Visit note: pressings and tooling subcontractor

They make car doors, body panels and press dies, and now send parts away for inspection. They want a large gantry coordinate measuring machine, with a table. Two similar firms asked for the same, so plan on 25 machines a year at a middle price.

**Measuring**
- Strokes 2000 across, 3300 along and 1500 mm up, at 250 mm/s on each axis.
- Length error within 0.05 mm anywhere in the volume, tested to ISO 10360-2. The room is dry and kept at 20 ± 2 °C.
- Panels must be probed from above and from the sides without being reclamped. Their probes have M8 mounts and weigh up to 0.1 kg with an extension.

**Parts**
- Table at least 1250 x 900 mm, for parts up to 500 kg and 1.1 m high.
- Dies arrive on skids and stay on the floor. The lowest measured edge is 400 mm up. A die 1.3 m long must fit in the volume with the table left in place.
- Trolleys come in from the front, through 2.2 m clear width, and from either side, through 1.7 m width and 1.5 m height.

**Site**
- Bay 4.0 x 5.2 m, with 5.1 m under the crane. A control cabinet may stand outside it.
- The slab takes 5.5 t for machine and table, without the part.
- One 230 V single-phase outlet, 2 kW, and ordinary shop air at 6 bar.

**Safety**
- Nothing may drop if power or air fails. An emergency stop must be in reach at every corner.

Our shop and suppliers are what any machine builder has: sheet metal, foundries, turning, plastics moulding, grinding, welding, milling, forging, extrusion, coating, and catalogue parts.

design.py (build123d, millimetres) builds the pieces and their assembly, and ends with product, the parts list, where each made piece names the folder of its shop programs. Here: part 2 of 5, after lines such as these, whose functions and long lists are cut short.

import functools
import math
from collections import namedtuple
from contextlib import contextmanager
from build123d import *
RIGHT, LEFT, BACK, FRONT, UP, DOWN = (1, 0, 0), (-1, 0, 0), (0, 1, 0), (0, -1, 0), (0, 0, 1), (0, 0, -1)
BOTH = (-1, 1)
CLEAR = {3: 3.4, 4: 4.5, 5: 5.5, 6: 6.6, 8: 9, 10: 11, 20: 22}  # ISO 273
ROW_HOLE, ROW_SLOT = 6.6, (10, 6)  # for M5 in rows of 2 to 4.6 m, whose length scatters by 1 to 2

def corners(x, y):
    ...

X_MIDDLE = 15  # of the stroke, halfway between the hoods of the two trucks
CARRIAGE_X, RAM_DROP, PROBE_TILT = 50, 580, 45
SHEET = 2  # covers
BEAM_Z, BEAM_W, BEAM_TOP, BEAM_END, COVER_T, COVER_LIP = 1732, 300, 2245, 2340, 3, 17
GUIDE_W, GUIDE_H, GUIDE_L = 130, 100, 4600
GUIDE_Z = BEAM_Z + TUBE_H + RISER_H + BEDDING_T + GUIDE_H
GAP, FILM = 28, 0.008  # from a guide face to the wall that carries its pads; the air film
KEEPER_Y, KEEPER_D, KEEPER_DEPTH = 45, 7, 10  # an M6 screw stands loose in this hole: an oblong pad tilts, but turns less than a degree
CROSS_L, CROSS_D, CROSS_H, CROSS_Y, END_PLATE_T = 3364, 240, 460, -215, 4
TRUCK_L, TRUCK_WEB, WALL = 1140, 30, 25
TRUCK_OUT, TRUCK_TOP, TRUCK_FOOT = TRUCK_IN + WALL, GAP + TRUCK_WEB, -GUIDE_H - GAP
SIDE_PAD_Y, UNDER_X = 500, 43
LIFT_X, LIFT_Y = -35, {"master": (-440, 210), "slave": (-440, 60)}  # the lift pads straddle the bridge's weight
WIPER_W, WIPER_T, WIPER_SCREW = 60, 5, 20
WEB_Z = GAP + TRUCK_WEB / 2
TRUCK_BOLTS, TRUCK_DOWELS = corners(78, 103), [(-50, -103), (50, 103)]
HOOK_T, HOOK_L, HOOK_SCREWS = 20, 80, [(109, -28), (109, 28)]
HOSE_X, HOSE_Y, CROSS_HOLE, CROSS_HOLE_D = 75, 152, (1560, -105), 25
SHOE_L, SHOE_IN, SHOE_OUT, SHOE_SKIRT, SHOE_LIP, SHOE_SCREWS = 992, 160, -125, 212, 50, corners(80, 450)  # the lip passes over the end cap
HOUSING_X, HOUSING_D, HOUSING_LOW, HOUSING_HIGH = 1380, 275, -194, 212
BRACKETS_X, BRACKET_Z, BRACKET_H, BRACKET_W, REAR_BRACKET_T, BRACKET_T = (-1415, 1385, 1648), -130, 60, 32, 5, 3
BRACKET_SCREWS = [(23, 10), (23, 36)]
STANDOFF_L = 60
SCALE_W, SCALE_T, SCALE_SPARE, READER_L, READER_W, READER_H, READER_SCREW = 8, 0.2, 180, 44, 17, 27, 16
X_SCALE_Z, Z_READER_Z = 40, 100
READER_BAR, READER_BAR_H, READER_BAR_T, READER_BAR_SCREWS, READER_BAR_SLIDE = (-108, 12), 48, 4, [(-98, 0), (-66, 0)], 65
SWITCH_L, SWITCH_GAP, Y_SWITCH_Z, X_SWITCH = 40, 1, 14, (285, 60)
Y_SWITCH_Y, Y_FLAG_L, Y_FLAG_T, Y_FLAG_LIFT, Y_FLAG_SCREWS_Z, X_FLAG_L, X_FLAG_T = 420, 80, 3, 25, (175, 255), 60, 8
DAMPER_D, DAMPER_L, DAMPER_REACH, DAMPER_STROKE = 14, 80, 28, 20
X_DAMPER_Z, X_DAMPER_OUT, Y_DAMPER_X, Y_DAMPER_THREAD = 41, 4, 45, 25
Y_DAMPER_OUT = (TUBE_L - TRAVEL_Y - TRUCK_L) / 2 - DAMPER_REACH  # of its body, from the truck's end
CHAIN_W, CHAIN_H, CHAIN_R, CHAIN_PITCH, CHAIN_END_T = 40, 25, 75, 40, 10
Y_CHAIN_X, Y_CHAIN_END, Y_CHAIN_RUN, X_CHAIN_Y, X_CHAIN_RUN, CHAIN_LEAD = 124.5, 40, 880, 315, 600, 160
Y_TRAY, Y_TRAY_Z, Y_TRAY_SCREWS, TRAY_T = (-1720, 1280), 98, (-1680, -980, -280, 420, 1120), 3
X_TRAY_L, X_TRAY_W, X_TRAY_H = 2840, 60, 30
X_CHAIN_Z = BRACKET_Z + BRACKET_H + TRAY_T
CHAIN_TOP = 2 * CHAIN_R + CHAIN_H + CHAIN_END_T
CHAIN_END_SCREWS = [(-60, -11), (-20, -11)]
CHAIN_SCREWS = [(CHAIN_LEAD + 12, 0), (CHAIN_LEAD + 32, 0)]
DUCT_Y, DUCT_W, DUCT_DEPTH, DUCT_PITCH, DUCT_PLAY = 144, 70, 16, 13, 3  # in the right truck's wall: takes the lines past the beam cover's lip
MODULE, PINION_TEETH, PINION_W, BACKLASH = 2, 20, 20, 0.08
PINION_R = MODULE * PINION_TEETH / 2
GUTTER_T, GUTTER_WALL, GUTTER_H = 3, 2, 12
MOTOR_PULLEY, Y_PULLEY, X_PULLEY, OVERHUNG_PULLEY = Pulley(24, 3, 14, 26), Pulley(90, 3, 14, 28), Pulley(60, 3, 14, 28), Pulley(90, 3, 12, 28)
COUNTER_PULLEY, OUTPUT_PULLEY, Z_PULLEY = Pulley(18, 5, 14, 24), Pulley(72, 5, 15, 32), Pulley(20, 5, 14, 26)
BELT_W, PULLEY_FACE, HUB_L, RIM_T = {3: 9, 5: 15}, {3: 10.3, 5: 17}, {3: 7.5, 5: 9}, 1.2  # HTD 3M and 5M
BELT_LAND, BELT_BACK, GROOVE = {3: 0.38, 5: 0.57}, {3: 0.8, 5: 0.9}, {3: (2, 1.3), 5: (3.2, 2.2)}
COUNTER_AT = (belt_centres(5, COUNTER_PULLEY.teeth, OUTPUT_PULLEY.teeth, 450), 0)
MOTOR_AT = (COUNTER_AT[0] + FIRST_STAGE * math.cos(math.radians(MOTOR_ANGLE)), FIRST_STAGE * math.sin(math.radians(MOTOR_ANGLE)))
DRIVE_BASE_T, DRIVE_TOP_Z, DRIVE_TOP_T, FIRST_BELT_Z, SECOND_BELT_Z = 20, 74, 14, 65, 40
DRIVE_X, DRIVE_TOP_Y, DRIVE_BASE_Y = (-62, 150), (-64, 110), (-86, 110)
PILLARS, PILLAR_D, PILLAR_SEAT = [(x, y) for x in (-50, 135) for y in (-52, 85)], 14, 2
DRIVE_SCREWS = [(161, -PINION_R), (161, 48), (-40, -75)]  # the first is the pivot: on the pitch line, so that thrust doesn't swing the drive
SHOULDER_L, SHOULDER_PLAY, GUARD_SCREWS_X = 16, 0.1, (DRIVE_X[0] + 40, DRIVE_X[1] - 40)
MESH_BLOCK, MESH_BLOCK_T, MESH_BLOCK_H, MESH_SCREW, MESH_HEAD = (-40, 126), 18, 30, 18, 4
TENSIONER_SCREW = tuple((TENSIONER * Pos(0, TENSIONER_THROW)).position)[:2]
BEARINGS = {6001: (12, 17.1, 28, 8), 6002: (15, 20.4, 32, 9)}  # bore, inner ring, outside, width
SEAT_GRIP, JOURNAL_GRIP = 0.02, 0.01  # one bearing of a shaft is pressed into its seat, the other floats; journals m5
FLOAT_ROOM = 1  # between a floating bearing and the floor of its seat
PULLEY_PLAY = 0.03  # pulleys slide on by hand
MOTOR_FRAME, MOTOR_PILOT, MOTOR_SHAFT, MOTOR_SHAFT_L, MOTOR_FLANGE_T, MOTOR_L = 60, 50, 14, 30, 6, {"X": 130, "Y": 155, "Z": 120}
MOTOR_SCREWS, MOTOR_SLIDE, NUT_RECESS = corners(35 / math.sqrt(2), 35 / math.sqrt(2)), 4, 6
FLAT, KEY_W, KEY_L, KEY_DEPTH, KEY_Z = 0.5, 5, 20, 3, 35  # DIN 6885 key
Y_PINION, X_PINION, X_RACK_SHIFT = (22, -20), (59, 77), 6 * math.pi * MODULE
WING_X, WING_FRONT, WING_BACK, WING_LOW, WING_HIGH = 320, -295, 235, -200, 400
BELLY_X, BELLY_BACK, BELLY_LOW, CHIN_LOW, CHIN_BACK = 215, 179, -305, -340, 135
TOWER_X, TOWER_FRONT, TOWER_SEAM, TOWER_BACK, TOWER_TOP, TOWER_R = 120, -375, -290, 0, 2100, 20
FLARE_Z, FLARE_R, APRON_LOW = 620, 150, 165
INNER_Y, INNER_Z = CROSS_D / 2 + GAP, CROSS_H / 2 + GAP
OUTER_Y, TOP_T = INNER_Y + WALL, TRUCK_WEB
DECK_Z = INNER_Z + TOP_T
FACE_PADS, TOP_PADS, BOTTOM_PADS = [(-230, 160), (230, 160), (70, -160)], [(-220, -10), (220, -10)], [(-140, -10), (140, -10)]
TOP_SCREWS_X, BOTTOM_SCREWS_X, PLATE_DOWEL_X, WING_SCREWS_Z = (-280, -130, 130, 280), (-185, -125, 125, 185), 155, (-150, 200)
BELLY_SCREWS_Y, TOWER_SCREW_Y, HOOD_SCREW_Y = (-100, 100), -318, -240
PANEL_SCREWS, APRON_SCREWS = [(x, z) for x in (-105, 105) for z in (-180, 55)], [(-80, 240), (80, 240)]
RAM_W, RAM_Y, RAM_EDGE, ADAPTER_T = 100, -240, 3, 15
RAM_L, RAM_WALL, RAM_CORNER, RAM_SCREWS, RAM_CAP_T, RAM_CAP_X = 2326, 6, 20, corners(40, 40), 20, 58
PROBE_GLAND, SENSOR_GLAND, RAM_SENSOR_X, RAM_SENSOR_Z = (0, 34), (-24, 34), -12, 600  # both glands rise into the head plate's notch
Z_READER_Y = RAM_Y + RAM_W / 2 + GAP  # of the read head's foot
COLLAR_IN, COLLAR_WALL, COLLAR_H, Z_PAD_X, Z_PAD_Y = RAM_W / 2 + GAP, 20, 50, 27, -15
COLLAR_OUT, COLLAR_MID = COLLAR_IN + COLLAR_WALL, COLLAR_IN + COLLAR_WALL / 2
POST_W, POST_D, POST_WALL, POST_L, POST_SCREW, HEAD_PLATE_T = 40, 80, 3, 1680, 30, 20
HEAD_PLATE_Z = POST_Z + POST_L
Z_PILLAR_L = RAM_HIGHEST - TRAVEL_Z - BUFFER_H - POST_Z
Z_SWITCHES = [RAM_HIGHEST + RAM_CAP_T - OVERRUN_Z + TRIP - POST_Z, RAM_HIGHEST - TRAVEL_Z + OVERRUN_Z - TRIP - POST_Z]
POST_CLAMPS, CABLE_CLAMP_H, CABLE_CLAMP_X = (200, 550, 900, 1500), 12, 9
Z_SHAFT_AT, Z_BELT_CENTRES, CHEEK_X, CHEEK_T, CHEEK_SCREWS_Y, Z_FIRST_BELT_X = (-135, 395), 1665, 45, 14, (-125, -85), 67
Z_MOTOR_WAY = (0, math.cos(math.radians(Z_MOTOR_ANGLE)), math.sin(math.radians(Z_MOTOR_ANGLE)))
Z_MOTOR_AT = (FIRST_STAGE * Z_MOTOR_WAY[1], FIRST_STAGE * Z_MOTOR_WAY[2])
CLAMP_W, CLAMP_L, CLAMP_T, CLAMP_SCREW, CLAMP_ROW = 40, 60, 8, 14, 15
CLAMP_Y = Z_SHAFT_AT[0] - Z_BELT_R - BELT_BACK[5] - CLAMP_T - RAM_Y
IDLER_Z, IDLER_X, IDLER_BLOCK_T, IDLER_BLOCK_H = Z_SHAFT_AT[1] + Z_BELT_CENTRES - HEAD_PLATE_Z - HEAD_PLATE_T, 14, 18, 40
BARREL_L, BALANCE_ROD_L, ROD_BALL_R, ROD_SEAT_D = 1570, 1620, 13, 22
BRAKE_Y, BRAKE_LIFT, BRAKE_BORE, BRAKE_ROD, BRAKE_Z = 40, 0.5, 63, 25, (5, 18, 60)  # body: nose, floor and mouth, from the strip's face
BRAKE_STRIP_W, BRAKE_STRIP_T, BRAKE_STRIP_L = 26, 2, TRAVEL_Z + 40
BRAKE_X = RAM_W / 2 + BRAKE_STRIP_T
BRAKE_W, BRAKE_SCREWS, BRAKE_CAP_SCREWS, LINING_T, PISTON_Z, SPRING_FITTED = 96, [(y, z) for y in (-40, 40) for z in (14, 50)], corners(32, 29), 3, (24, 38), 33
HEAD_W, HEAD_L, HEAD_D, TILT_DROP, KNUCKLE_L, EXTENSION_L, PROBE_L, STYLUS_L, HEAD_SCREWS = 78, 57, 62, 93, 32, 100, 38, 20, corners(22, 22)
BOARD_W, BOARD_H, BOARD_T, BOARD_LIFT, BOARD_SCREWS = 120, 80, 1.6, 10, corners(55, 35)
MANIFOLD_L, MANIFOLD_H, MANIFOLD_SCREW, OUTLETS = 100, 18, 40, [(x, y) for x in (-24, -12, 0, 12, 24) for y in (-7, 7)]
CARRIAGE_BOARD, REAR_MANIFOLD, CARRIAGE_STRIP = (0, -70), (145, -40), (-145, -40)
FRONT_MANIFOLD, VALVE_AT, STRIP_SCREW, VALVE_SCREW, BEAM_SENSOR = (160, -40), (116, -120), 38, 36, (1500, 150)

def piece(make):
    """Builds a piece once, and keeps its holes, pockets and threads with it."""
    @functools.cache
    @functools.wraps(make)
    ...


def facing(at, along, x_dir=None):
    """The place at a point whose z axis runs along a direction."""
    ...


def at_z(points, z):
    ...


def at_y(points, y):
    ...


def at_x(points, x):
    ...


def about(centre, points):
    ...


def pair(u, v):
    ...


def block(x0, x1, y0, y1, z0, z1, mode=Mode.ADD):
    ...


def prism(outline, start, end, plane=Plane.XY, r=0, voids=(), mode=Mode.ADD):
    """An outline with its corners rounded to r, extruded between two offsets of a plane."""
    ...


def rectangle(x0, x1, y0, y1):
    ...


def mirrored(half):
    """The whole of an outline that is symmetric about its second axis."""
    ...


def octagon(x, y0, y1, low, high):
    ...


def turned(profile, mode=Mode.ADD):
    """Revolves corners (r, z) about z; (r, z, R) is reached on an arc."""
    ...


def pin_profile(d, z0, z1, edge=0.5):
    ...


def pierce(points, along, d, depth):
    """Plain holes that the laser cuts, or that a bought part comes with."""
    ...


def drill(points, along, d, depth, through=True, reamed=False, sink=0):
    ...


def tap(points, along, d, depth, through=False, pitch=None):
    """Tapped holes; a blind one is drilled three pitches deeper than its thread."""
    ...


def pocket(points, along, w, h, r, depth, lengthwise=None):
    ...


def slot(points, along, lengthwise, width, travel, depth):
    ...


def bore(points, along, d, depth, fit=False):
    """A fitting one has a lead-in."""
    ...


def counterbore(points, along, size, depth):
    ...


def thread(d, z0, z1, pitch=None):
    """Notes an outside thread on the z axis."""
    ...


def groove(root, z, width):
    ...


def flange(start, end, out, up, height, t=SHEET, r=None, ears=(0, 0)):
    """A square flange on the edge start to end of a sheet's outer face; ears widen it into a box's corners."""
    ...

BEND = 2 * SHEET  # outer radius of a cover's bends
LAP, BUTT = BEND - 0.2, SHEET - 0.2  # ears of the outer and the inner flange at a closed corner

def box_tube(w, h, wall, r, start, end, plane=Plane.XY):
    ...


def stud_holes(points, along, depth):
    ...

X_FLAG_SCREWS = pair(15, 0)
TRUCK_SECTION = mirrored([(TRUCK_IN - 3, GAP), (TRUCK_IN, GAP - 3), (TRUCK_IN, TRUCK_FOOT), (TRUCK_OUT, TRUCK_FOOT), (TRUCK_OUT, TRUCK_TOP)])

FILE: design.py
Y_BRACKET_SCREWS = [(y, -60) for y in (*(Y_CHAIN_END + u for u, _ in CHAIN_END_SCREWS), DUCT_Y + DUCT_W / 2 + 10)]


def drive_seat(pinion, turn, z):
    """The pinion's hole, and the threads for a rack drive and its mesh block."""
    def laid(points):
        return [tuple((Pos(*pinion, z) * Rot(0, 0, turn) * Pos(*at)).position) for at in points]
    bore(laid([(0, 0)]), DOWN, 50, TRUCK_WEB)
    tap(laid(DRIVE_SCREWS), DOWN, 6, 13)
    tap(laid(about(MESH_BLOCK, pair(MESH_SCREW, 0))), DOWN, 5, 12)


def truck(role):
    prism(TRUCK_SECTION, -TRUCK_L / 2, TRUCK_L / 2, Plane.XZ)
    stud_holes([(LIFT_X, y, TRUCK_TOP) for y in LIFT_Y[role]], DOWN, TRUCK_WEB)
    tap([(LIFT_X, y + KEEPER_Y, TRUCK_TOP) for y in LIFT_Y[role]], DOWN, 6, TRUCK_WEB, through=True)
    window = DAMPER_L - Y_DAMPER_OUT - Y_DAMPER_THREAD + 11  # for the damper's tail
    for s in BOTH:
        pocket([(Y_DAMPER_X, s * (TRUCK_L / 2 - Y_DAMPER_THREAD - window / 2), TRUCK_TOP)], DOWN, 34, window, 9, TRUCK_WEB)
        tap([(Y_DAMPER_X, s * TRUCK_L / 2, WEB_Z)], (0, -s, 0), DAMPER_D, Y_DAMPER_THREAD, through=True, pitch=1.5)
        tap(at_y(about((LIFT_X, WEB_Z), pair(WIPER_SCREW, 0)), s * TRUCK_L / 2), (0, -s, 0), 4, 10)
    drill(at_z(about((0, CROSS_Y), TRUCK_BOLTS), TRUCK_TOP), DOWN, CLEAR[10], TRUCK_WEB)
    drill(at_z(about((0, CROSS_Y), TRUCK_DOWELS), GAP), UP, 8, TRUCK_WEB, reamed=True)  # the reamer goes on into the crossbeam
    tap(at_z(HOOK_SCREWS, TRUCK_FOOT), UP, 6, 13)


@piece
def make_master_truck():
    """The right end carriage: it is guided sideways and carries the Y drive."""
    with BuildPart() as body:
        truck("master")
        tap([(-x, y, TRUCK_FOOT) for x, y in HOOK_SCREWS], UP, 6, 13)
        for s in BOTH:
            stud_holes([(s * TRUCK_OUT, t * SIDE_PAD_Y, -GUIDE_H / 2) for t in BOTH], (-s, 0, 0), WALL)
            tap([(s * TRUCK_OUT, t * SIDE_PAD_Y + s * KEEPER_Y, -GUIDE_H / 2) for t in BOTH], (-s, 0, 0), 6, WALL, through=True)
        drive_seat(Y_PINION, 90, TRUCK_TOP)
        bore([(s * HOSE_X, HOSE_Y, TRUCK_TOP) for s in BOTH], DOWN, 29, TRUCK_WEB)
        pocket([(TRUCK_OUT, DUCT_Y, (TRUCK_TOP + TRUCK_FOOT) / 2)], LEFT, DUCT_W, TRUCK_TOP - TRUCK_FOOT + 20, 9, DUCT_DEPTH)
        tap(at_x(Y_BRACKET_SCREWS, TRUCK_OUT), LEFT, 5, 12)
    return body.part


@piece
def make_slave_truck():
    """The left end carriage only floats, so that the bridge may grow."""
    with BuildPart() as body:
        truck("slave")
        tap([(TRUCK_OUT, s * Y_SWITCH_Y, Y_SWITCH_Z) for s in BOTH], LEFT, 8, WALL, through=True, pitch=1)
        tap(at_z(SHOE_SCREWS, TRUCK_TOP), DOWN, 5, 12)
        bore([(0, CROSS_Y, TRUCK_TOP)], DOWN, 40, TRUCK_WEB)
    return body.part


def hook():
    prism(rectangle(UNDER_X - 18, TRUCK_OUT, -HOOK_L / 2, HOOK_L / 2), -HOOK_T, 0, r=4)
    drill(at_z(HOOK_SCREWS, 0), DOWN, CLEAR[6], HOOK_T)


@piece
def make_pad_hook():
    with BuildPart() as plate:
        hook()
        stud_holes([(UNDER_X, 0, 0)], DOWN, HOOK_T)
    return plate.part


@piece
def make_reader_hook():
    with BuildPart() as plate:
        hook()
        drill(at_z(about((UNDER_X, 0), pair(0, READER_SCREW)), 0), DOWN, CLEAR[3], HOOK_T)
    return plate.part


@piece
def make_x_flag():
    with BuildPart() as flag:
        prism(rectangle(-X_FLAG_L / 2, X_FLAG_L / 2, -12, 12), 0, X_FLAG_T, r=3)
        drill(at_z(X_FLAG_SCREWS, X_FLAG_T), DOWN, CLEAR[5], X_FLAG_T, sink=11.2)
    return flag.part


def shoe(s):
    """Half of the light hood over the left truck; its top face is z = 0, and the two skirts meet under the crossbeam."""
    end, inner, outer, edge = s * (SHOE_L / 2 - BEND), SHOE_IN - BEND, SHOE_OUT + BEND, CROSS_Y + s * (CROSS_D / 2 + 2)
    block(outer, inner, edge, end, -SHEET, 0)
    flange((inner, edge, 0), (inner, end, 0), RIGHT, DOWN, SHOE_SKIRT)
    flange((outer, edge, 0), (outer, end, 0), LEFT, DOWN, SHOE_LIP, ears=(0, LAP))
    flange((outer, end, 0), (TRUCK_OUT, end, 0), (0, s, 0), DOWN, SHOE_LIP, ears=(BUTT, 0))
    block(SHOE_IN - SHEET, SHOE_IN, edge, CROSS_Y + s * 0.5, -STANDOFF_L - BEND, -SHOE_SKIRT)
    pierce([at for at in at_z(SHOE_SCREWS, 0) if s * at[1] > 0], DOWN, 6, SHEET)


@piece
def make_front_shoe():
    with BuildPart() as cover:
        shoe(-1)
    return cover.part


@piece
def make_rear_shoe():
    with BuildPart() as cover:
        shoe(1)
    return cover.part


@piece
def make_rear_bracket():
    """Stands off the crossbeam's back, and carries the chain tray or the drive housing."""
    reach, bend = HOUSING_D - SHEET, 2 * REAR_BRACKET_T
    with BuildPart() as bracket:
        block(0, REAR_BRACKET_T, bend, reach - bend, 0, BRACKET_H - bend)
        for y, out in ((bend, FRONT), (reach - bend, BACK)):
            flange((0, y, 0), (0, y, BRACKET_H - bend - 5), out, RIGHT, BRACKET_W, REAR_BRACKET_T)
        flange((0, bend + 5, BRACKET_H - bend), (0, reach - bend - 5, BRACKET_H - bend), UP, RIGHT, BRACKET_W, REAR_BRACKET_T)
        pierce(at_y(BRACKET_SCREWS, 0), BACK, 6, REAR_BRACKET_T)
        tap(at_y(BRACKET_SCREWS, reach), FRONT, 5, REAR_BRACKET_T, through=True)
        tap([(BRACKET_SCREWS[0][0], X_CHAIN_Y - CROSS_D / 2 + s * 20, BRACKET_H) for s in BOTH], DOWN, 5, REAR_BRACKET_T, through=True)
    return bracket.part


X_TRAY_SECTION = mirrored([(X_TRAY_W / 2, 0), (X_TRAY_W / 2, X_TRAY_H), (X_TRAY_W / 2 - TRAY_T, X_TRAY_H), (X_TRAY_W / 2 - TRAY_T, TRAY_T)])
X_TRAY_SCREWS = [(x + BRACKET_SCREWS[0][0], s * 20) for x in BRACKETS_X[:2] for s in BOTH]


@piece
def make_x_tray():
    with BuildPart() as tray:
        prism(X_TRAY_SECTION, -X_TRAY_L / 2, X_TRAY_L / 2, Plane.YZ)
        drill(at_z(X_TRAY_SCREWS, 0), UP, ROW_HOLE, TRAY_T)
        drill(at_z(about((CARRIAGE_X, 0), CHAIN_SCREWS), 0), UP, CLEAR[4], TRAY_T)
    return tray.part


HOUSING_W = CROSS_L / 2 + END_PLATE_T - HOUSING_X
HOUSING_SCREWS = [at for x in BRACKETS_X[1:] for at in about((x - HOUSING_X, BRACKET_Z), BRACKET_SCREWS)]


@piece
def make_housing_wall():
    """Back and outer side of the hood over the Y drive."""
    with BuildPart() as wall:
        block(0, HOUSING_W - BEND, HOUSING_D - SHEET, HOUSING_D, HOUSING_LOW, HOUSING_HIGH)
        flange((HOUSING_W - BEND, HOUSING_D, HOUSING_LOW), (HOUSING_W - BEND, HOUSING_D, HOUSING_HIGH), RIGHT, FRONT, HOUSING_D - 0.5)
        pierce(at_y(HOUSING_SCREWS, HOUSING_D), FRONT, 6, SHEET)
    return wall.part


@piece
def make_housing_lid():
    back, side, tray = HOUSING_D - SHEET, HOUSING_W - SHEET, X_CHAIN_Y - CROSS_D / 2
    with BuildPart() as lid:
        prism([(BEND, 0.5), (side, 0.5), (side, back - SHEET), (side - SHEET, back), (BEND, back)], HOUSING_HIGH - SHEET, HOUSING_HIGH)
        flange((BEND, 0.5, HOUSING_HIGH), (BEND, back, HOUSING_HIGH), LEFT, DOWN, HOUSING_HIGH - HOUSING_LOW)
        block(0, SHEET, tray - X_TRAY_W / 2 - 3, tray + X_TRAY_W / 2 + 3, HOUSING_LOW, X_CHAIN_Z + X_TRAY_H, Mode.SUBTRACT)
        block(0, SHEET, X_DAMPER_Z - DAMPER_D / 2 - 2, X_DAMPER_Z + DAMPER_D / 2 + 2, HOUSING_LOW, DAMPER_D / 2 + 2, Mode.SUBTRACT)
    return lid.part


Y_BRACKET_DROP = GUIDE_Z - BEAM_Z - Y_TRAY_Z - CHAIN_TOP


@piece
def make_y_chain_bracket():
    """Carries the chain's moving end, and closes the truck's cable duct."""
    bend, (far, level) = 2 * BRACKET_T, Y_BRACKET_SCREWS[-1]
    with BuildPart() as bracket:
        block(0, BRACKET_T, Y_CHAIN_END - 75, Y_CHAIN_END - 5, bend, Y_BRACKET_DROP - 45)
        prism(rectangle(Y_CHAIN_END - 75, far + 10, Y_BRACKET_DROP + level - 15, Y_BRACKET_DROP + WEB_Z), 0, BRACKET_T, Plane.YZ, r=3)
        flange((0, Y_CHAIN_END - 75, bend), (0, Y_CHAIN_END - 5, bend), DOWN, RIGHT, 26, BRACKET_T)
        pierce([(0, y, Y_BRACKET_DROP + z) for y, z in Y_BRACKET_SCREWS], RIGHT, 6, BRACKET_T)
        pierce([(Y_CHAIN_X - TRUCK_OUT - v, Y_CHAIN_END + u, 0) for u, v in CHAIN_END_SCREWS], UP, CLEAR[4], BRACKET_T)
    return bracket.part


X_BRACKET_SCREWS = [(u, 20) for u, _ in CHAIN_END_SCREWS]


@piece
def make_x_chain_bracket():
    bend, reach = 2 * BRACKET_T, X_CHAIN_Y - OUTER_Y
    with BuildPart() as bracket:
        block(-75, -5, bend, reach + CHAIN_W / 2, 0, BRACKET_T)
        flange((-75, bend, 0), (-5, bend, 0), FRONT, UP, 30, BRACKET_T)
        pierce(at_y(X_BRACKET_SCREWS, 0), BACK, 6, BRACKET_T)
        pierce(at_z(about((0, reach), CHAIN_END_SCREWS), 0), UP, CLEAR[4], BRACKET_T)
    return bracket.part


@piece
def make_junction_board():
    with BuildPart() as board:
        block(-BOARD_W / 2, BOARD_W / 2, -BOARD_H / 2, BOARD_H / 2, 0, BOARD_T)
        pierce(at_z(BOARD_SCREWS, 0), UP, 3.2, BOARD_T)
    return board.part


# Rack drive: X and Y share its pieces ------------------------------------------------------------

def bearing_seat(at, along, number, thickness, floating=False):
    """Its shoulder touches the outer ring only, and stands clear of a floating one."""
    _, _, outside, width = BEARINGS[number]
    bore([at], along, outside + (SEAT_GRIP if floating else -SEAT_GRIP), width + FLOAT_ROOM * floating, fit=True)
    bore([at], along, outside - 4, thickness)


def motor_seat(at, along, lengthwise, thickness):
    """For a 60 mm servo flange, which slides to tighten its belt; the recesses keep the nuts from turning."""
    def screws_at(depth):
        return [tuple((facing(at, along, lengthwise) * Pos(*screw, depth)).position) for screw in MOTOR_SCREWS]
    slot([at], along, lengthwise, MOTOR_PILOT + 0.2, MOTOR_SLIDE, thickness)
    slot(screws_at(0), along, lengthwise, 8.3, MOTOR_SLIDE + 2, NUT_RECESS)
    slot(screws_at(NUT_RECESS), along, lengthwise, CLEAR[5], MOTOR_SLIDE, thickness - NUT_RECESS)


@piece
def make_drive_base():
    """Swings on its reamed hole: 285 N of springs keep the pinion in the rack, and its peak thrust takes 260 of them."""
    (left, right), (near, far), lug = DRIVE_X, DRIVE_BASE_Y, DRIVE_SCREWS[0][0] + 12
    outline = [(left, near), (right, near), (right, -32), (lug, -32), (lug, 60), (right, 60), (right, far), (left, far)]
    with BuildPart() as plate:
        prism(outline, 0, DRIVE_BASE_T, r=10)
        bearing_seat((0, 0, DRIVE_BASE_T), DOWN, 6002, DRIVE_BASE_T)
        bearing_seat((*COUNTER_AT, DRIVE_BASE_T), DOWN, 6001, DRIVE_BASE_T)
        tap(at_z([*PILLARS, TENSIONER_SCREW], DRIVE_BASE_T), DOWN, 6, DRIVE_BASE_T, through=True)
        bore(at_z(PILLARS, DRIVE_BASE_T), DOWN, PILLAR_D, PILLAR_SEAT)
        drill(at_z(DRIVE_SCREWS[:1], DRIVE_BASE_T), DOWN, 8, DRIVE_BASE_T, reamed=True)
        drill(at_z(DRIVE_SCREWS[1:], DRIVE_BASE_T), DOWN, 9, DRIVE_BASE_T)
        bore(at_z(DRIVE_SCREWS, DRIVE_BASE_T), DOWN, 15, DRIVE_BASE_T - SHOULDER_L + SHOULDER_PLAY)
    return plate.part


@piece
def make_motor_plate():
    with BuildPart() as plate:
        prism(rectangle(*DRIVE_X, *DRIVE_TOP_Y), 0, DRIVE_TOP_T, r=10)
        bearing_seat((0, 0, 0), UP, 6001, DRIVE_TOP_T, floating=True)
        bearing_seat((*COUNTER_AT, 0), UP, 6001, DRIVE_TOP_T, floating=True)
        drill(at_z([*PILLARS, TENSIONER_SCREW], 0), UP, CLEAR[6], DRIVE_TOP_T)  # the last lets the key through
        bore(at_z(PILLARS, 0), UP, PILLAR_D, PILLAR_SEAT)
        motor_seat((*MOTOR_AT, 0), UP, (MOTOR_AT[0] - COUNTER_AT[0], MOTOR_AT[1], 0), DRIVE_TOP_T)
        for y, along in zip(DRIVE_TOP_Y, (BACK, FRONT)):
            tap([(x, y, DRIVE_TOP_T / 2) for x in GUARD_SCREWS_X], along, 5, 12)
    return plate.part


@piece
def make_belt_guard():
    """Two of these close round a rack drive."""
    (left, right), (near, far), low, high = DRIVE_X, DRIVE_TOP_Y, DRIVE_BASE_T + 2, DRIVE_TOP_Z + DRIVE_TOP_T
    with BuildPart() as guard:
        block(left + 0.5, right - SHEET, near - SHEET, near, low, high)
        flange((right - SHEET, near - SHEET, low), (right - SHEET, near - SHEET, high), RIGHT, BACK, far - near + SHEET - 0.5)
        pierce([(x, near, high - DRIVE_TOP_T / 2) for x in GUARD_SCREWS_X], FRONT, 6, SHEET)
    return guard.part


PILLAR_L = DRIVE_TOP_Z - DRIVE_BASE_T + 2 * PILLAR_SEAT
DRIVE_PILLAR = pin_profile(PILLAR_D - 0.04, 0, PILLAR_L)


@piece
def make_drive_pillar():
    with BuildPart() as pillar:
        turned(DRIVE_PILLAR)
        pierce([(0, 0, 0)], UP, CLEAR[6], PILLAR_L)
    return pillar.part


# A shaft has the press size only under its bearings, each of which stops on a shoulder.
PINION_Z, PINION_TIP, PINION_SHOULDER = GUTTER_T + 2 - TRUCK_TOP, PINION_R + MODULE, DRIVE_BASE_T - BEARINGS[6002][3]
JOURNAL_D, SMALL_JOURNAL_D, JOURNAL_L = BEARINGS[6002][0] + JOURNAL_GRIP, BEARINGS[6001][0] + JOURNAL_GRIP, BEARINGS[6001][3]
PINION_STEPS = [(JOURNAL_D, PINION_SHOULDER, DRIVE_BASE_T), (OUTPUT_PULLEY.bore - PULLEY_PLAY, DRIVE_BASE_T, DRIVE_TOP_Z),
                (SMALL_JOURNAL_D, DRIVE_TOP_Z, DRIVE_TOP_Z + JOURNAL_L)]
COUNTER_STEPS = [(SMALL_JOURNAL_D, DRIVE_BASE_T - JOURNAL_L, DRIVE_BASE_T), (COUNTER_PULLEY.bore - PULLEY_PLAY, DRIVE_BASE_T, DRIVE_TOP_Z), PINION_STEPS[-1]]
Z_SHAFT_STEPS = [(SMALL_JOURNAL_D, -CHEEK_X - JOURNAL_L, -CHEEK_X), (Z_PULLEY.bore - PULLEY_PLAY, -CHEEK_X, CHEEK_X),
                 (SMALL_JOURNAL_D, CHEEK_X, CHEEK_X + JOURNAL_L), (OVERHUNG_PULLEY.bore - PULLEY_PLAY, CHEEK_X + JOURNAL_L, 84)]
COUNTERSHAFT_FLATS, Z_SHAFT_FLATS = [(21, 60)], [(-20, -8), (71, 83)]
PINION_HEAD = [(0, PINION_Z), (PINION_TIP, PINION_Z), (PINION_TIP, PINION_Z + PINION_W), (10, PINION_Z + PINION_W), (10, PINION_SHOULDER)]


def stepped(steps, head=None, edge=0.5):
    """The profile of a shaft with chamfered ends, from its steps: diameter, start, end."""
    rims = [(d / 2, z) for d, *span in steps for z in span]
    start = [*head, rims[0]] if head else pin_profile(*steps[0], edge)[:3]
    return [*start, *rims[1:-1], *pin_profile(*steps[-1], edge)[3:]]


def flat_height(steps, span):
    return next(d / 2 for d, start, end in steps if start <= span[0] < end) + PULLEY_PLAY / 2 - FLAT


def pulley_shaft(steps, flats):
    turned(stepped(steps))
    for span in flats:
        block(flat_height(steps, span), 10, -10, 10, *span, Mode.SUBTRACT)


def gap_flank(side):
    """Points up the involute on one side of a tooth gap that is centred on the x axis."""
    base, pressure = PINION_R * math.cos(math.radians(20)), math.radians(20)
    points = []
    for k in range(7):
        r = base + (PINION_TIP + 0.3 - base) * (k / 6) ** 2
        roll = math.acos(base / r)
        angle = (math.pi * MODULE / 2 + BACKLASH) / (2 * PINION_R) - (math.tan(pressure) - pressure) + math.tan(roll) - roll
        points.append(Vector(r * math.cos(angle), side * r * math.sin(angle)))
    return points


@piece
def make_pinion_shaft():
    left, right = gap_flank(1), gap_flank(-1)
    roots = [flank[0].normalized() * (PINION_R - 1.25 * MODULE) for flank in (left, right)]
    with BuildSketch() as gap:
        with BuildLine():
            Spline(*left)
            Spline(*right)
            Polyline(left[0], *roots, right[0])
            Line(left[-1], right[-1])
        make_face()
    with BuildPart() as shaft:
        turned(stepped(PINION_STEPS, PINION_HEAD))
        with BuildSketch(Plane.XY.offset(PINION_Z)):
            with PolarLocations(0, PINION_TEETH, 180 / PINION_TEETH):
                add(gap.sketch)
        extrude(amount=PINION_W, dir=UP, mode=Mode.SUBTRACT)
        with BuildSketch(Plane.YZ.offset(OUTPUT_PULLEY.bore / 2)):
            with Locations((0, KEY_Z)):
                SlotOverall(KEY_L, KEY_W, rotation=90)
        extrude(amount=-KEY_DEPTH, mode=Mode.SUBTRACT)
    return shaft.part


@piece
def make_countershaft():
    with BuildPart() as shaft:
        pulley_shaft(COUNTER_STEPS, COUNTERSHAFT_FLATS)
    return shaft.part


@piece
def make_mesh_block():
    with BuildPart() as holder:
        prism(rectangle(-MESH_SCREW - 8, MESH_SCREW + 8, -MESH_BLOCK_T / 2, MESH_BLOCK_T / 2), 0, MESH_BLOCK_H, r=2)
        drill(at_z(pair(MESH_SCREW, 0), MESH_BLOCK_H), DOWN, CLEAR[5], MESH_BLOCK_H)
        stud_holes([(0, MESH_BLOCK_T / 2, MESH_BLOCK_H / 2)], FRONT, MESH_BLOCK_T)
    return holder.part


# Carriage ----------------------------------------------------------------------------------------

def side_plate():
    """Lies from y = 0, the face toward the front, to WALL."""
    side, waist, step = WING_X - SHEET, BELLY_X - 10, WING_LOW + 8
    prism(mirrored([(waist, -INNER_Z), (waist, step), (side, step), (side, INNER_Z)]), -WALL, 0, Plane.XZ, r=10)
    pocket([(s * 235, WALL, -40) for s in BOTH], FRONT, 110, 200, 20, WALL)
    pocket([(0, WALL, 188)], FRONT, 280, 66, 20, WALL)
    stud_holes(at_y(FACE_PADS, WALL), FRONT, WALL)
    for s, screws in ((1, TOP_SCREWS_X), (-1, BOTTOM_SCREWS_X)):
        tap([(x, WALL / 2, s * INNER_Z) for x in screws], (0, 0, -s), 8, 20)
        drill([(t * PLATE_DOWEL_X, WALL / 2, s * INNER_Z) for t in BOTH], (0, 0, -s), 8, 14, through=False, reamed=True)
        tap([(s * side, WALL / 2, z) for z in WING_SCREWS_Z], (-s, 0, 0), 5, 12)

@piece
def make_reader_bar():
    """Carries the Z read head, and slides out with it beside the ram; its wide holes set the head's yaw."""
    with BuildPart() as bar:
        prism(rectangle(*READER_BAR, -READER_BAR_H / 2, READER_BAR_H / 2), -READER_BAR_T, 0, Plane.XZ, r=6)
        pierce(at_y(READER_BAR_SCREWS, 0), BACK, 6.5, READER_BAR_T)
        drill(at_y(pair(0, READER_SCREW), READER_BAR_T), FRONT, CLEAR[3], READER_BAR_T, sink=6.72)  # ISO 10642 M3
    return bar.part


@piece
def make_front_plate():
    left, right, floor = READER_BAR[0] - READER_BAR_SLIDE - 3, READER_BAR[1] + 3, Z_READER_Y + OUTER_Y + READER_BAR_T
    with BuildPart() as plate:
        side_plate()
        pocket([((left + right) / 2, 0, Z_READER_Z)], BACK, right - left, READER_BAR_H + 6, 9, floor)
        tap(at_y(about((0, Z_READER_Z), READER_BAR_SCREWS), WALL), FRONT, 5, WALL - floor, through=True)
        tap([(s * (BRAKE_X + x), 0, z) for s in BOTH for z, x in BRAKE_SCREWS], BACK, 6, 13)
        for s in BOTH:
            fixings = about((s * FRONT_MANIFOLD[0], FRONT_MANIFOLD[1]), pair(9, MANIFOLD_SCREW)) + about((s * VALVE_AT[0], VALVE_AT[1]), pair(0, VALVE_SCREW))
            tap(at_y(fixings, 0), BACK, 4, 10)
    return plate.part


@piece
def make_rear_plate():
    fixings = {3: about(CARRIAGE_BOARD, BOARD_SCREWS), 5: PANEL_SCREWS + APRON_SCREWS + about((0, X_CHAIN_Z + CHAIN_TOP), X_BRACKET_SCREWS),
               4: about(REAR_MANIFOLD, pair(-9, MANIFOLD_SCREW)) + about(CARRIAGE_STRIP, pair(0, STRIP_SCREW))}
    with BuildPart() as plate:
        side_plate()
        drill(at_y(about((0, X_SCALE_Z), pair(READER_SCREW, 0)), WALL), FRONT, CLEAR[3], WALL)
        for size, points in fixings.items():
            tap(at_y(points, WALL), FRONT, size, 2 * size + 2)
    return plate.part


def deck_holes(screws, z, along, thickness):
    """The ram's window, and the joint with the front and rear plates."""
    middle = INNER_Y + WALL / 2
    pocket([(0, RAM_Y, z)], along, 2 * COLLAR_IN, 2 * COLLAR_IN, 12, thickness)
    drill([(x, s * middle, z) for x in screws for s in BOTH], along, CLEAR[8], thickness)
    drill(at_z(corners(PLATE_DOWEL_X, middle), z), along, 8, thickness, reamed=True)
    tap(at_z(about((0, RAM_Y), corners(COLLAR_MID, COLLAR_MID)), z), along, 6, 14)


@piece
def make_top_plate():
    nose = COLLAR_MID + POST_W / 2
    with BuildPart() as plate:
        prism(mirrored([(nose, RAM_Y - COLLAR_OUT), (nose, -OUTER_Y), (300, -OUTER_Y), (300, OUTER_Y)]), 0, TOP_T, r=10)
        deck_holes(TOP_SCREWS_X, TOP_T, DOWN, TOP_T)
        stud_holes(at_z(TOP_PADS, TOP_T), DOWN, TOP_T)
        pocket(at_z(pair(160, 0), TOP_T), DOWN, 56, 230, 20, TOP_T)
        drive_seat(X_PINION, 180, TOP_T)
        tap([(s * X_SWITCH[0], X_SWITCH[1], TOP_T) for s in BOTH], DOWN, 8, TOP_T, through=True, pitch=1)
        drill(at_z(about((0, RAM_Y), corners(COLLAR_MID, POST_SCREW)), TOP_T), DOWN, CLEAR[8], TOP_T)
        drill([(s * (CHEEK_X + CHEEK_T / 2), y, TOP_T) for s in BOTH for y in CHEEK_SCREWS_Y], DOWN, CLEAR[6], TOP_T)
    return plate.part


@piece
def make_bottom_plate():
    nose, side = TOWER_X - SHEET, BELLY_X - SHEET
    with BuildPart() as plate:
        prism(mirrored([(nose, RAM_Y - COLLAR_OUT), (nose, -OUTER_Y), (side, -OUTER_Y), (side, OUTER_Y)]), 0, WALL, r=10)
        deck_holes(BOTTOM_SCREWS_X, 0, UP, WALL)
        stud_holes(at_z(BOTTOM_PADS, 0), UP, WALL)
        pocket([(0, 0, 0)], UP, 170, 220, 20, WALL)
        for s in BOTH:
            tap([(s * side, y, WALL / 2) for y in BELLY_SCREWS_Y] + [(s * nose, TOWER_SCREW_Y, WALL / 2)], (-s, 0, 0), 5, 12)
    return plate.part


Z_PADS = [((x, s * RAM_W / 2), (0, s, 0)) for s in BOTH for x in (-Z_PAD_X, Z_PAD_X)] + [((s * RAM_W / 2, Z_PAD_Y), (s, 0, 0)) for s in BOTH]


@piece
def make_ram_collar():
    """Carries one set of six pads round the ram."""
    with BuildPart() as collar:
        prism(rectangle(-COLLAR_OUT, COLLAR_OUT, -COLLAR_OUT, COLLAR_OUT), 0, COLLAR_H, r=10)
        pocket([(0, 0, COLLAR_H)], DOWN, 2 * COLLAR_IN, 2 * COLLAR_IN, 12, COLLAR_H)
        counterbore(at_z(corners(COLLAR_MID, COLLAR_MID), COLLAR_H), DOWN, 6, COLLAR_H)
        drill(at_z(corners(COLLAR_MID, POST_SCREW), COLLAR_H), DOWN, CLEAR[8], COLLAR_H)
        tap([(0, -COLLAR_MID, COLLAR_H)], DOWN, 8, 18)
        for (x, y), (i, j, _) in Z_PADS:
            stud_holes([(x + i * (GAP + COLLAR_WALL), y + j * (GAP + COLLAR_WALL), COLLAR_H / 2)], (-i, -j, 0), COLLAR_WALL)
    return collar.part


POST_SECTION = octagon(POST_W / 2, -POST_D / 2, POST_D / 2, 1, 1)
POST_CELL = mirrored([(8, 8 - POST_SCREW), (8, POST_WALL - POST_D / 2), (POST_W / 2 - POST_WALL, POST_WALL - POST_D / 2),
                      (POST_W / 2 - POST_WALL, POST_D / 2 - POST_WALL), (8, POST_D / 2 - POST_WALL), (8, POST_SCREW - 8)])


@piece
def make_tower_post():
    """Its ends are milled square and to one length, so that the counterbalance rod hangs on the ram's axis."""
    with BuildPart() as post:
        prism(POST_SECTION, 0, POST_L, voids=[POST_CELL])
        tap(at_z(pair(0, POST_SCREW), 0), UP, 8, 23)
        tap(at_z(pair(0, POST_SCREW), POST_L), DOWN, 8, 23)
        tap([(-POST_W / 2, 0, z) for z in Z_SWITCHES], RIGHT, 8, POST_WALL, through=True, pitch=1)
        drill([(POST_W / 2, 0, z) for z in Z_SWITCHES], LEFT, 20, POST_WALL)
        tap([(0, -POST_D / 2, z) for z in POST_CLAMPS], BACK, 4, 10)
    return post.part


IDLER_JACK, IDLER_JACK_L = (IDLER_BLOCK_T / 2, 0), 50
IDLER_SCREWS = about(IDLER_JACK, pair(0, 13))


@piece
def make_head_plate():
    """Ties the posts and holds the tower's covers; the counterbalance rod hangs in its ball seat."""
    side, belt = TOWER_X - SHEET, Z_SHAFT_AT[0] - RAM_Y
    outline = [(-side, -105), (side, -105), (side, 42), (55, 42), (55, belt + 22), (IDLER_X, belt + 22), (IDLER_X, 22), (-60, 22), (-60, 42), (-side, 42)]
    with BuildPart() as plate:
        prism(outline, 0, HEAD_PLATE_T, r=9)
        drill(at_z(corners(COLLAR_MID, POST_SCREW), HEAD_PLATE_T), DOWN, CLEAR[8], HEAD_PLATE_T)
        drill([(0, 0, HEAD_PLATE_T)], DOWN, 13, HEAD_PLATE_T, sink=ROD_SEAT_D)
        tap(at_z([(0, -COLLAR_MID), (IDLER_X + IDLER_JACK[0], belt)], HEAD_PLATE_T), DOWN, 6, HEAD_PLATE_T, through=True)
        tap(at_z(about((IDLER_X, belt), IDLER_SCREWS), HEAD_PLATE_T), DOWN, 5, 12)
        for s in BOTH:
            tap([(s * side, y - RAM_Y, HEAD_PLATE_T / 2) for y in (TOWER_SCREW_Y, HOOD_SCREW_Y)], (-s, 0, 0), 5, 12)
    return plate.part


ROD_BALL = [(0, -11), (math.sqrt(ROD_BALL_R**2 - 11**2), -11), (ROD_BALL_R, 0, -ROD_BALL_R), (ROD_BALL_R, 7), (ROD_BALL_R - 1, 8), (0, 8)]


@piece
def make_rod_ball():
    """Lets the counterbalance rod lean, so that it puts no side load on the ram."""
    with BuildPart() as ball:
        turned(ROD_BALL)
        tap([(0, 0, -11)], UP, 10, 19, through=True)
    return ball.part


STOP_PILLAR = [*pin_profile(8, -16, 0, 0.8)[:3], (4, 0), *pin_profile(20, 0, Z_PILLAR_L)[1:]]
PILLAR_RELIEF = (6.2, -1.5, 3)  # root diameter, middle, width


@piece
def make_stop_pillar():
    with BuildPart() as pillar:
        turned(STOP_PILLAR)
        groove(*PILLAR_RELIEF)
        thread(8, -16, -3)
        tap([(0, 0, Z_PILLAR_L)], DOWN, 6, 20)
        drill([(10, 0, Z_PILLAR_L / 2)], LEFT, 6, 20)  # for a tommy bar
    return pillar.part


CHEEK_FOOT = DECK_Z - Z_SHAFT_AT[1]


def cheek(crown):
    """The Z shaft's axis is the x axis."""
    prism([(-3, CHEEK_FOOT), (63, CHEEK_FOOT), *crown, (-24, 24), (-24, -24), (-3, -48)], 0, CHEEK_T, Plane.YZ, r=7)
    tap([(CHEEK_T / 2, y - Z_SHAFT_AT[0], CHEEK_FOOT) for y in CHEEK_SCREWS_Y], UP, 6, 13)


@piece
def make_motor_cheek():
    with BuildPart() as plate:
        cheek([(63, 0), (99, 38), (99, 99), (38, 99)])
        bearing_seat((0, 0, 0), RIGHT, 6001, CHEEK_T)
        motor_seat((CHEEK_T, *Z_MOTOR_AT), LEFT, Z_MOTOR_WAY, CHEEK_T)
    return plate.part


@piece
def make_bearing_cheek():
    with BuildPart() as plate:
        cheek([(63, -60), (24, 24)])
        bearing_seat((CHEEK_T, 0, 0), LEFT, 6001, CHEEK_T, floating=True)
    return plate.part


@piece
def make_z_shaft():
    with BuildPart() as shaft:
        pulley_shaft(Z_SHAFT_STEPS, Z_SHAFT_FLATS)
    return shaft.part


@piece
def make_idler_block():
    """A jack screw lifts the idler's axle in the slot, and so tightens the Z belt."""
    with BuildPart() as holder:
        prism(rectangle(-20, 20, 0, IDLER_BLOCK_H), 0, IDLER_BLOCK_T, Plane.YZ, r=2)
        slot([(0, 0, IDLER_Z)], RIGHT, UP, 8.2, 10, IDLER_BLOCK_T)
        drill(at_z(IDLER_SCREWS, 0), UP, CLEAR[5], IDLER_BLOCK_H)
        drill([(*IDLER_JACK, 0)], UP, CLEAR[6], IDLER_Z - 5)
    return holder.part


# Z brake: a spring sets it, air lifts it. Its z axis starts on the strip's face -------------------

BRAKE_PORT_Z = (BRAKE_Z[1] + PISTON_Z[0]) / 2
BRAKE_OUTLINE = rectangle(-BRAKE_Y, BRAKE_Y, -BRAKE_W / 2, BRAKE_W / 2)


@piece
def make_brake_strip():
    """Bonded to the ram beside the pads' track: the lining rubs on this alone."""
    with BuildPart() as strip:
        prism(rectangle(-BRAKE_STRIP_W / 2, BRAKE_STRIP_W / 2, -BRAKE_STRIP_L / 2, BRAKE_STRIP_L / 2), -BRAKE_STRIP_T, 0, r=3)
    return strip.part


@piece
def make_brake_body():
    nose, floor, mouth = BRAKE_Z
    with BuildPart() as body:
        prism(BRAKE_OUTLINE, nose, mouth, r=2)
        bore([(0, 0, mouth)], DOWN, BRAKE_BORE, mouth - floor, fit=True)
        bore([(0, 0, floor)], DOWN, BRAKE_ROD, floor - nose, fit=True)
        tap(at_z(BRAKE_CAP_SCREWS, mouth), DOWN, 4, 14)  # the screws let the spring right down before they come out
        for s in BOTH:
            drill(at_x(BRAKE_SCREWS, s * BRAKE_Y), (-s, 0, 0), CLEAR[6], BRAKE_Y)
        tap([(-BRAKE_Y, 0, BRAKE_PORT_Z)], RIGHT, 5, 9, through=True)
    return body.part


PISTON_FACE, SPRING_SEAT, SPRING_SEAT_D, SKIRT_D = BRAKE_LIFT + LINING_T, BRAKE_Z[2] - SPRING_FITTED, 33, 42  # lifted, the skirt stops on the cap
BRAKE_PISTON = [*pin_profile(BRAKE_ROD - 0.08, PISTON_FACE, PISTON_Z[0])[:3], (BRAKE_ROD / 2 - 0.04, PISTON_Z[0]), *pin_profile(BRAKE_BORE - 0.1, *PISTON_Z)[1:5],
                (SKIRT_D / 2, PISTON_Z[1]), *pin_profile(SKIRT_D, 0, BRAKE_Z[2])[3:]]
PISTON_GROOVES = [(21.7, 12, 2.7), (58.9, 31, 3.3)]  # ISO 3601-2: root diameter, middle, width


@piece
def make_brake_piston():
    with BuildPart() as piston:
        turned(BRAKE_PISTON)
        for sizes in PISTON_GROOVES:
            groove(*sizes)
        pierce([(0, 0, SPRING_SEAT)], UP, SPRING_SEAT_D, SPRING_FITTED)
    return piston.part


# The spring gives 1000 N on the ram and the air 1440 against it; at a friction of 0.4 the two brakes hold 800 N, and the ram weighs 225.
SPRING_D, SPRING_WIRE, SPRING_FREE, SPRING_COILS = 32, 5, 43, 3


@piece
def make_brake_spring():
    with BuildPart() as spring:
        turned(rectangle(SPRING_D / 2 - SPRING_WIRE, SPRING_D / 2, 0, SPRING_FITTED))
    return spring.part


@piece
def make_brake_cap():
    with BuildPart() as cap:
        prism(BRAKE_OUTLINE, 0, 4, r=2)
        pierce(at_z([*BRAKE_CAP_SCREWS, (0, 0)], 0), UP, CLEAR[4], 4)  # the middle hole vents the spring's room
    return cap.part


# Ram ---------------------------------------------------------------------------------------------

RAM_SECTION = octagon(RAM_W / 2, -RAM_W / 2, RAM_W / 2, RAM_EDGE, RAM_EDGE)
RAM_CELL = octagon(RAM_W / 2 - RAM_WALL, RAM_WALL - RAM_W / 2, RAM_W / 2 - RAM_WALL, RAM_CORNER, RAM_CORNER)


@piece
def make_ram():
    """Its ends are milled square: they seat the cylinder's cap and the probe head."""
    with BuildPart() as ram:
        prism(RAM_SECTION, 0, RAM_L, voids=[RAM_CELL])
        tap(at_z(RAM_SCREWS, 0), UP, 6, 20)
        tap(at_z(RAM_SCREWS, RAM_L), DOWN, 6, 20)
    return ram.part


@piece
def make_ram_cap():
    """Its nose meets the buffers, its sides trip the limit switches and its tail takes the belt."""
    half = [(18, -COLLAR_MID - 15), (18, -RAM_W / 2), (RAM_CAP_X, -RAM_W / 2), (RAM_CAP_X, RAM_W / 2), (29, RAM_W / 2), (29, CLAMP_Y)]
    with BuildPart() as cap:
        prism(mirrored(half), 0, RAM_CAP_T, r=9)
        counterbore(at_z(RAM_SCREWS, RAM_CAP_T), DOWN, 6, RAM_CAP_T)
        tap([(0, 0, RAM_CAP_T)], DOWN, 24, RAM_CAP_T, through=True, pitch=1.5)
        tap(at_z([PROBE_GLAND, SENSOR_GLAND], RAM_CAP_T), DOWN, 12, RAM_CAP_T, through=True, pitch=1.5)
        tap([(s * CLAMP_SCREW, CLAMP_Y, RAM_CAP_T / 2) for s in BOTH], FRONT, 4, 10)
    return cap.part


CLAMP_OUTLINE = rectangle(-CLAMP_W / 2, CLAMP_W / 2, -CLAMP_L / 2, CLAMP_L / 2)
UPPER_CLAMP_SCREWS, LOWER_CLAMP_SCREWS = (about((0, s * CLAMP_ROW), pair(CLAMP_SCREW, 0)) for s in BOTH)


@piece
def make_belt_clamp():
    """The two ends of the Z belt meet under it, each with six teeth (HTD 5M)."""
    channel, (width, depth), pitch = BELT_LAND[5] + BELT_BACK[5], GROOVE[5], Z_PULLEY.pitch
    with BuildPart() as clamp:
        prism(CLAMP_OUTLINE, 0, CLAMP_T, r=2)
        pocket([(0, 0, 0)], UP, BELT_W[5] + 0.4, CLAMP_L + 10, 4, channel)
        slot([(0, y + pitch / 2, 0) for y in range(-CLAMP_L // 2, CLAMP_L // 2, pitch)], UP, RIGHT, width, BELT_W[5] + 1, channel + depth)
        drill(at_z(UPPER_CLAMP_SCREWS + LOWER_CLAMP_SCREWS, 0), UP, CLEAR[4], CLAMP_T)
    return clamp.part


@piece
def make_clamp_back():
    with BuildPart() as plate:
        prism(CLAMP_OUTLINE, 0, CLAMP_T, r=2)
        drill(at_z(UPPER_CLAMP_SCREWS, 0), UP, CLEAR[4], CLAMP_T)
        tap(at_z(LOWER_CLAMP_SCREWS, 0), UP, 4, CLAMP_T, through=True)
    return plate.part


@piece
def make_head_adapter():
    """Takes a probe head that is made for an 80 mm ram."""
    with BuildPart() as adapter:
        prism(RAM_SECTION, -ADAPTER_T, 0)
        counterbore(at_z(RAM_SCREWS, -ADAPTER_T), UP, 6, ADAPTER_T)
        bore([(0, 0, -ADAPTER_T)], UP, 40, ADAPTER_T)
        drill(at_z(HEAD_SCREWS, -ADAPTER_T), UP, CLEAR[4], ADAPTER_T)
    return adapter.part


# Covers of the carriage and the tower ------------------------------------------------------------

def wing():
    """The right one; its side lies at x = 0."""
    front, back, low, top = WING_FRONT + BEND, WING_BACK - BEND, WING_LOW + BEND, WING_HIGH - BEND
    reach, beam = WING_X - TOWER_X - 0.5, CROSS_D / 2 + 6
    block(-SHEET, 0, front, back, low, top)
    for y, out in ((front, FRONT), (back, BACK)):
        flange((0, y, low), (0, y, top), out, LEFT, reach, ears=(LAP, LAP))
        flange((0, y, low), (0, out[1] * beam, low), DOWN, LEFT, WING_X - BELLY_X - 0.5, ears=(BUTT, 0))
    flange((0, front, top), (0, back, top), UP, LEFT, reach, ears=(BUTT, BUTT))
    over_gutter, rack_side = CROSS_H / 2 + GUTTER_H + 3, X_PINION[1] + PINION_R - 8
    opening = [(-beam, WING_LOW), (beam, WING_LOW), (beam, INNER_Z), (rack_side, INNER_Z), (rack_side, over_gutter), (-beam, over_gutter)]
    prism(opening, -SHEET, 0, Plane.YZ, r=3, mode=Mode.SUBTRACT)
    pierce([(0, CROSS_D / 2 + X_DAMPER_Z, 0)], LEFT, DAMPER_D + 6, SHEET)
    pierce([(0, s * (INNER_Y + WALL / 2), z) for s in BOTH for z in WING_SCREWS_Z], LEFT, 6, SHEET)


@piece
def make_right_wing():
    with BuildPart() as cover:
        wing()
    return cover.part


@piece
def make_left_wing():
    with BuildPart() as cover:
        wing()
        mirror(about=Plane.YZ, mode=Mode.REPLACE)
    return cover.part


@piece
def make_belly_cover():
    side, front, back, height = BELLY_X - BEND, WING_FRONT + BEND, BELLY_BACK - BEND, WING_LOW - BELLY_LOW - 0.5
    with BuildPart() as cover:
        block(-side, side, front, back, 0, SHEET)
        for y, out in ((front, FRONT), (back, BACK)):
            flange((-side, y, 0), (side, y, 0), out, UP, height, ears=(LAP, LAP))
        for s in BOTH:
            flange((s * side, front, 0), (s * side, back, 0), (s, 0, 0), UP, height, ears=(BUTT, BUTT))
        block(-BELLY_X, BELLY_X, -CROSS_D / 2 - 6, CROSS_D / 2 + 6, -CROSS_H / 2 - 6 - BELLY_LOW, height, Mode.SUBTRACT)
        block(-TOWER_X - 0.5, TOWER_X + 0.5, WING_FRONT, TOWER_SEAM + 5, 0, height, Mode.SUBTRACT)
        block(SHEET - TOWER_X, TOWER_X - SHEET, WING_FRONT, RAM_Y + TOWER_X + 2, 0, SHEET, Mode.SUBTRACT)
        pierce([(-BELLY_X, y, -INNER_Z - WALL / 2 - BELLY_LOW) for y in BELLY_SCREWS_Y], RIGHT, 6, 2 * BELLY_X)
    return cover.part


@piece
def make_chin_cover():
    """Closes the tower from below, round the ram."""
    side, back, height = TOWER_X - BEND, CHIN_BACK - BEND, BELLY_LOW - CHIN_LOW
    with BuildPart() as cover:
        block(-side, side, TOWER_FRONT + SHEET + 1, back, 0, SHEET)
        fillet(cover.edges().filter_by(Axis.Z).group_by(Axis.Y)[0], TOWER_R - BEND)
        for s in BOTH:
            flange((s * side, TOWER_SEAM + 0.5, 0), (s * side, back, 0), (s, 0, 0), UP, height, ears=(0, LAP))
            block(s * side, s * (side - SHEET), TOWER_SEAM - 2.5, TOWER_SEAM + 0.5, 0, SHEET, Mode.SUBTRACT)  # bend relief
        flange((-side, back, 0), (side, back, 0), BACK, UP, height, ears=(BUTT, BUTT))
        prism(about((0, RAM_Y), rectangle(-BRAKE_X - 3, BRAKE_X + 3, -RAM_W / 2 - 3, RAM_W / 2 + 3)), 0, SHEET, r=4, mode=Mode.SUBTRACT)
    return cover.part


TOWER_SCREWS_Z = (-INNER_Z - WALL / 2, HEAD_PLATE_Z + HEAD_PLATE_T / 2)


@piece
def make_tower_front():
    """Comes off toward the front; sides, back and lid are one hood, which comes off toward the back."""
    half = TOWER_X - TOWER_R
    with BuildPart() as cover:
        block(-half, half, 0, SHEET, CHIN_LOW, TOWER_TOP)
        for s in BOTH:
            flange((s * half, 0, CHIN_LOW), (s * half, 0, TOWER_TOP), (s, 0, 0), BACK, TOWER_SEAM - TOWER_FRONT, r=TOWER_R - SHEET)
        pierce([(-TOWER_X, TOWER_SCREW_Y - TOWER_FRONT, z) for z in TOWER_SCREWS_Z], RIGHT, 6, 2 * TOWER_X)
    return cover.part


@piece
def make_tower_side():
    """Flares backward over the X motor."""
    with BuildPart() as side:
        with BuildSketch(Plane.YZ):
            with BuildLine():
                Polyline((WING_BACK, FLARE_Z - TOWER_R), (WING_BACK, WING_HIGH - 10), (TOWER_SEAM, WING_HIGH - 10), (TOWER_SEAM, TOWER_TOP),
                         (TOWER_BACK, TOWER_TOP), (TOWER_BACK, FLARE_Z + FLARE_R))
                RadiusArc((TOWER_BACK, FLARE_Z + FLARE_R), (TOWER_BACK + FLARE_R, FLARE_Z), -FLARE_R)
                Line((TOWER_BACK + FLARE_R, FLARE_Z), (WING_BACK - TOWER_R, FLARE_Z))
                RadiusArc((WING_BACK - TOWER_R, FLARE_Z), (WING_BACK, FLARE_Z - TOWER_R), TOWER_R)
            make_face()
        extrude(amount=SHEET / 2, both=True)
        pierce([(-SHEET / 2, HOOD_SCREW_Y, TOWER_SCREWS_Z[1])], RIGHT, 6, SHEET)
    return side.part


@piece
def make_tower_back():
    half, start, end = TOWER_X - SHEET, TOWER_BACK + FLARE_R, WING_BACK - TOWER_R
    with BuildPart() as back:
        block(-half, half, start, end, -SHEET, 0)
        flange((-half, start, -SHEET), (half, start, -SHEET), FRONT, UP, TOWER_TOP - FLARE_Z + SHEET, r=FLARE_R)
        flange((-half, end, 0), (half, end, 0), BACK, DOWN, FLARE_Z - APRON_LOW, r=TOWER_R - SHEET)
        pierce(at_y(about((0, -FLARE_Z), APRON_SCREWS), WING_BACK), FRONT, 7, SHEET)
    return back.part


@piece
def make_tower_lid():
    with BuildPart() as lid:
        block(SHEET - TOWER_X, TOWER_X - SHEET, TOWER_FRONT + SHEET, TOWER_BACK - SHEET, -SHEET, 0)
        fillet(lid.edges().filter_by(Axis.Z).group_by(Axis.Y)[0], TOWER_R - SHEET)
    return lid.part


@piece
def make_service_panel():
    """Covers the carriage's junction board; the cables enter above it."""
    with BuildPart() as panel:
        prism(rectangle(-TOWER_X, TOWER_X, WING_LOW, 70), 0, SHEET, Plane.XZ, r=3)
        pierce(at_y(PANEL_SCREWS, 0), FRONT, 6, SHEET)
    return panel.part


# Table -------------------------------------------------------------------------------------------

TABLE_AT, TABLE_TURN, TABLE_W, TABLE_D, TABLE_T, TABLE_TOP = (X_MIDDLE, -1265), 0, 1420, 1000, 190, 585  # leaves 1730 to the rear columns' feet
LEG_W, LEG_Z, LEG_L, LEG_PLATE_T, LEG_X, LEG_Y, RAIL_W = 80, 95, 215, 20, 450, 380, 60
LEG_WALL, RAIL_WALL = 5, 4  # EN 10219
LEGS = [(i * LEG_X, j * LEG_Y) for i in (-1, 0, 1) for j in (-1, 0, 1) if i or j]
TABLE_SUPPORTS, SAFETY_SUPPORTS = [(0, -LEG_Y), (-LEG_X, LEG_Y), (LEG_X, LEG_Y)], [(-LEG_X, -LEG_Y), (LEG_X, -LEG_Y)]
STAND_TOP = LEG_Z + LEG_L + LEG_PLATE_T
SUPPORT_D, SUPPORT_H, SUPPORT_STEM = 78, 50, 42
TABLE_SUPPORT = [*pin_profile(16, -SUPPORT_STEM, 0, 1.3)[:3], (8, 0), *pin_profile(SUPPORT_D, 0, SUPPORT_H, 2)[1:]]
SUPPORT_RELIEF = (13.2, -1.75, 3.5)
INSERTS, SPHERE_AT = [(200 * i, 200 * j) for i in range(-3, 4) for j in range(-2, 3)], (0, 400)  # M10
PART_SENSOR, PART_SENSOR_H, PLUG_D = (-100, 100), 15, 15  # on the back of the workpiece


@piece
def make_stand_leg():
    with BuildPart() as leg:
        box_tube(LEG_W, LEG_W, LEG_WALL, 2 * LEG_WALL, 0, LEG_L)
    return leg.part


def rail(span):
    box_tube(RAIL_W, RAIL_W, RAIL_WALL, 2 * RAIL_WALL, (LEG_W - span) / 2, (span - LEG_W) / 2, Plane.YZ)
    drill([(0, 0, -RAIL_W / 2)], UP, 5, RAIL_WALL)  # weld vent


@piece
def make_long_rail():
    with BuildPart() as tube:
        rail(LEG_X)
    return tube.part


@piece
def make_short_rail():
    with BuildPart() as tube:
        rail(LEG_Y)
    return tube.part


@piece
def make_cross_rail():
    with BuildPart() as tube:
        rail(2 * LEG_X)
    return tube.part


@piece
def make_leg_plate():
    with BuildPart() as plate:
        prism(rectangle(-LEG_W / 2, LEG_W / 2, -LEG_W / 2, LEG_W / 2), 0, LEG_PLATE_T, r=10)
        tap([(0, 0, LEG_PLATE_T)], DOWN, 16, LEG_PLATE_T, through=True)
    return plate.part
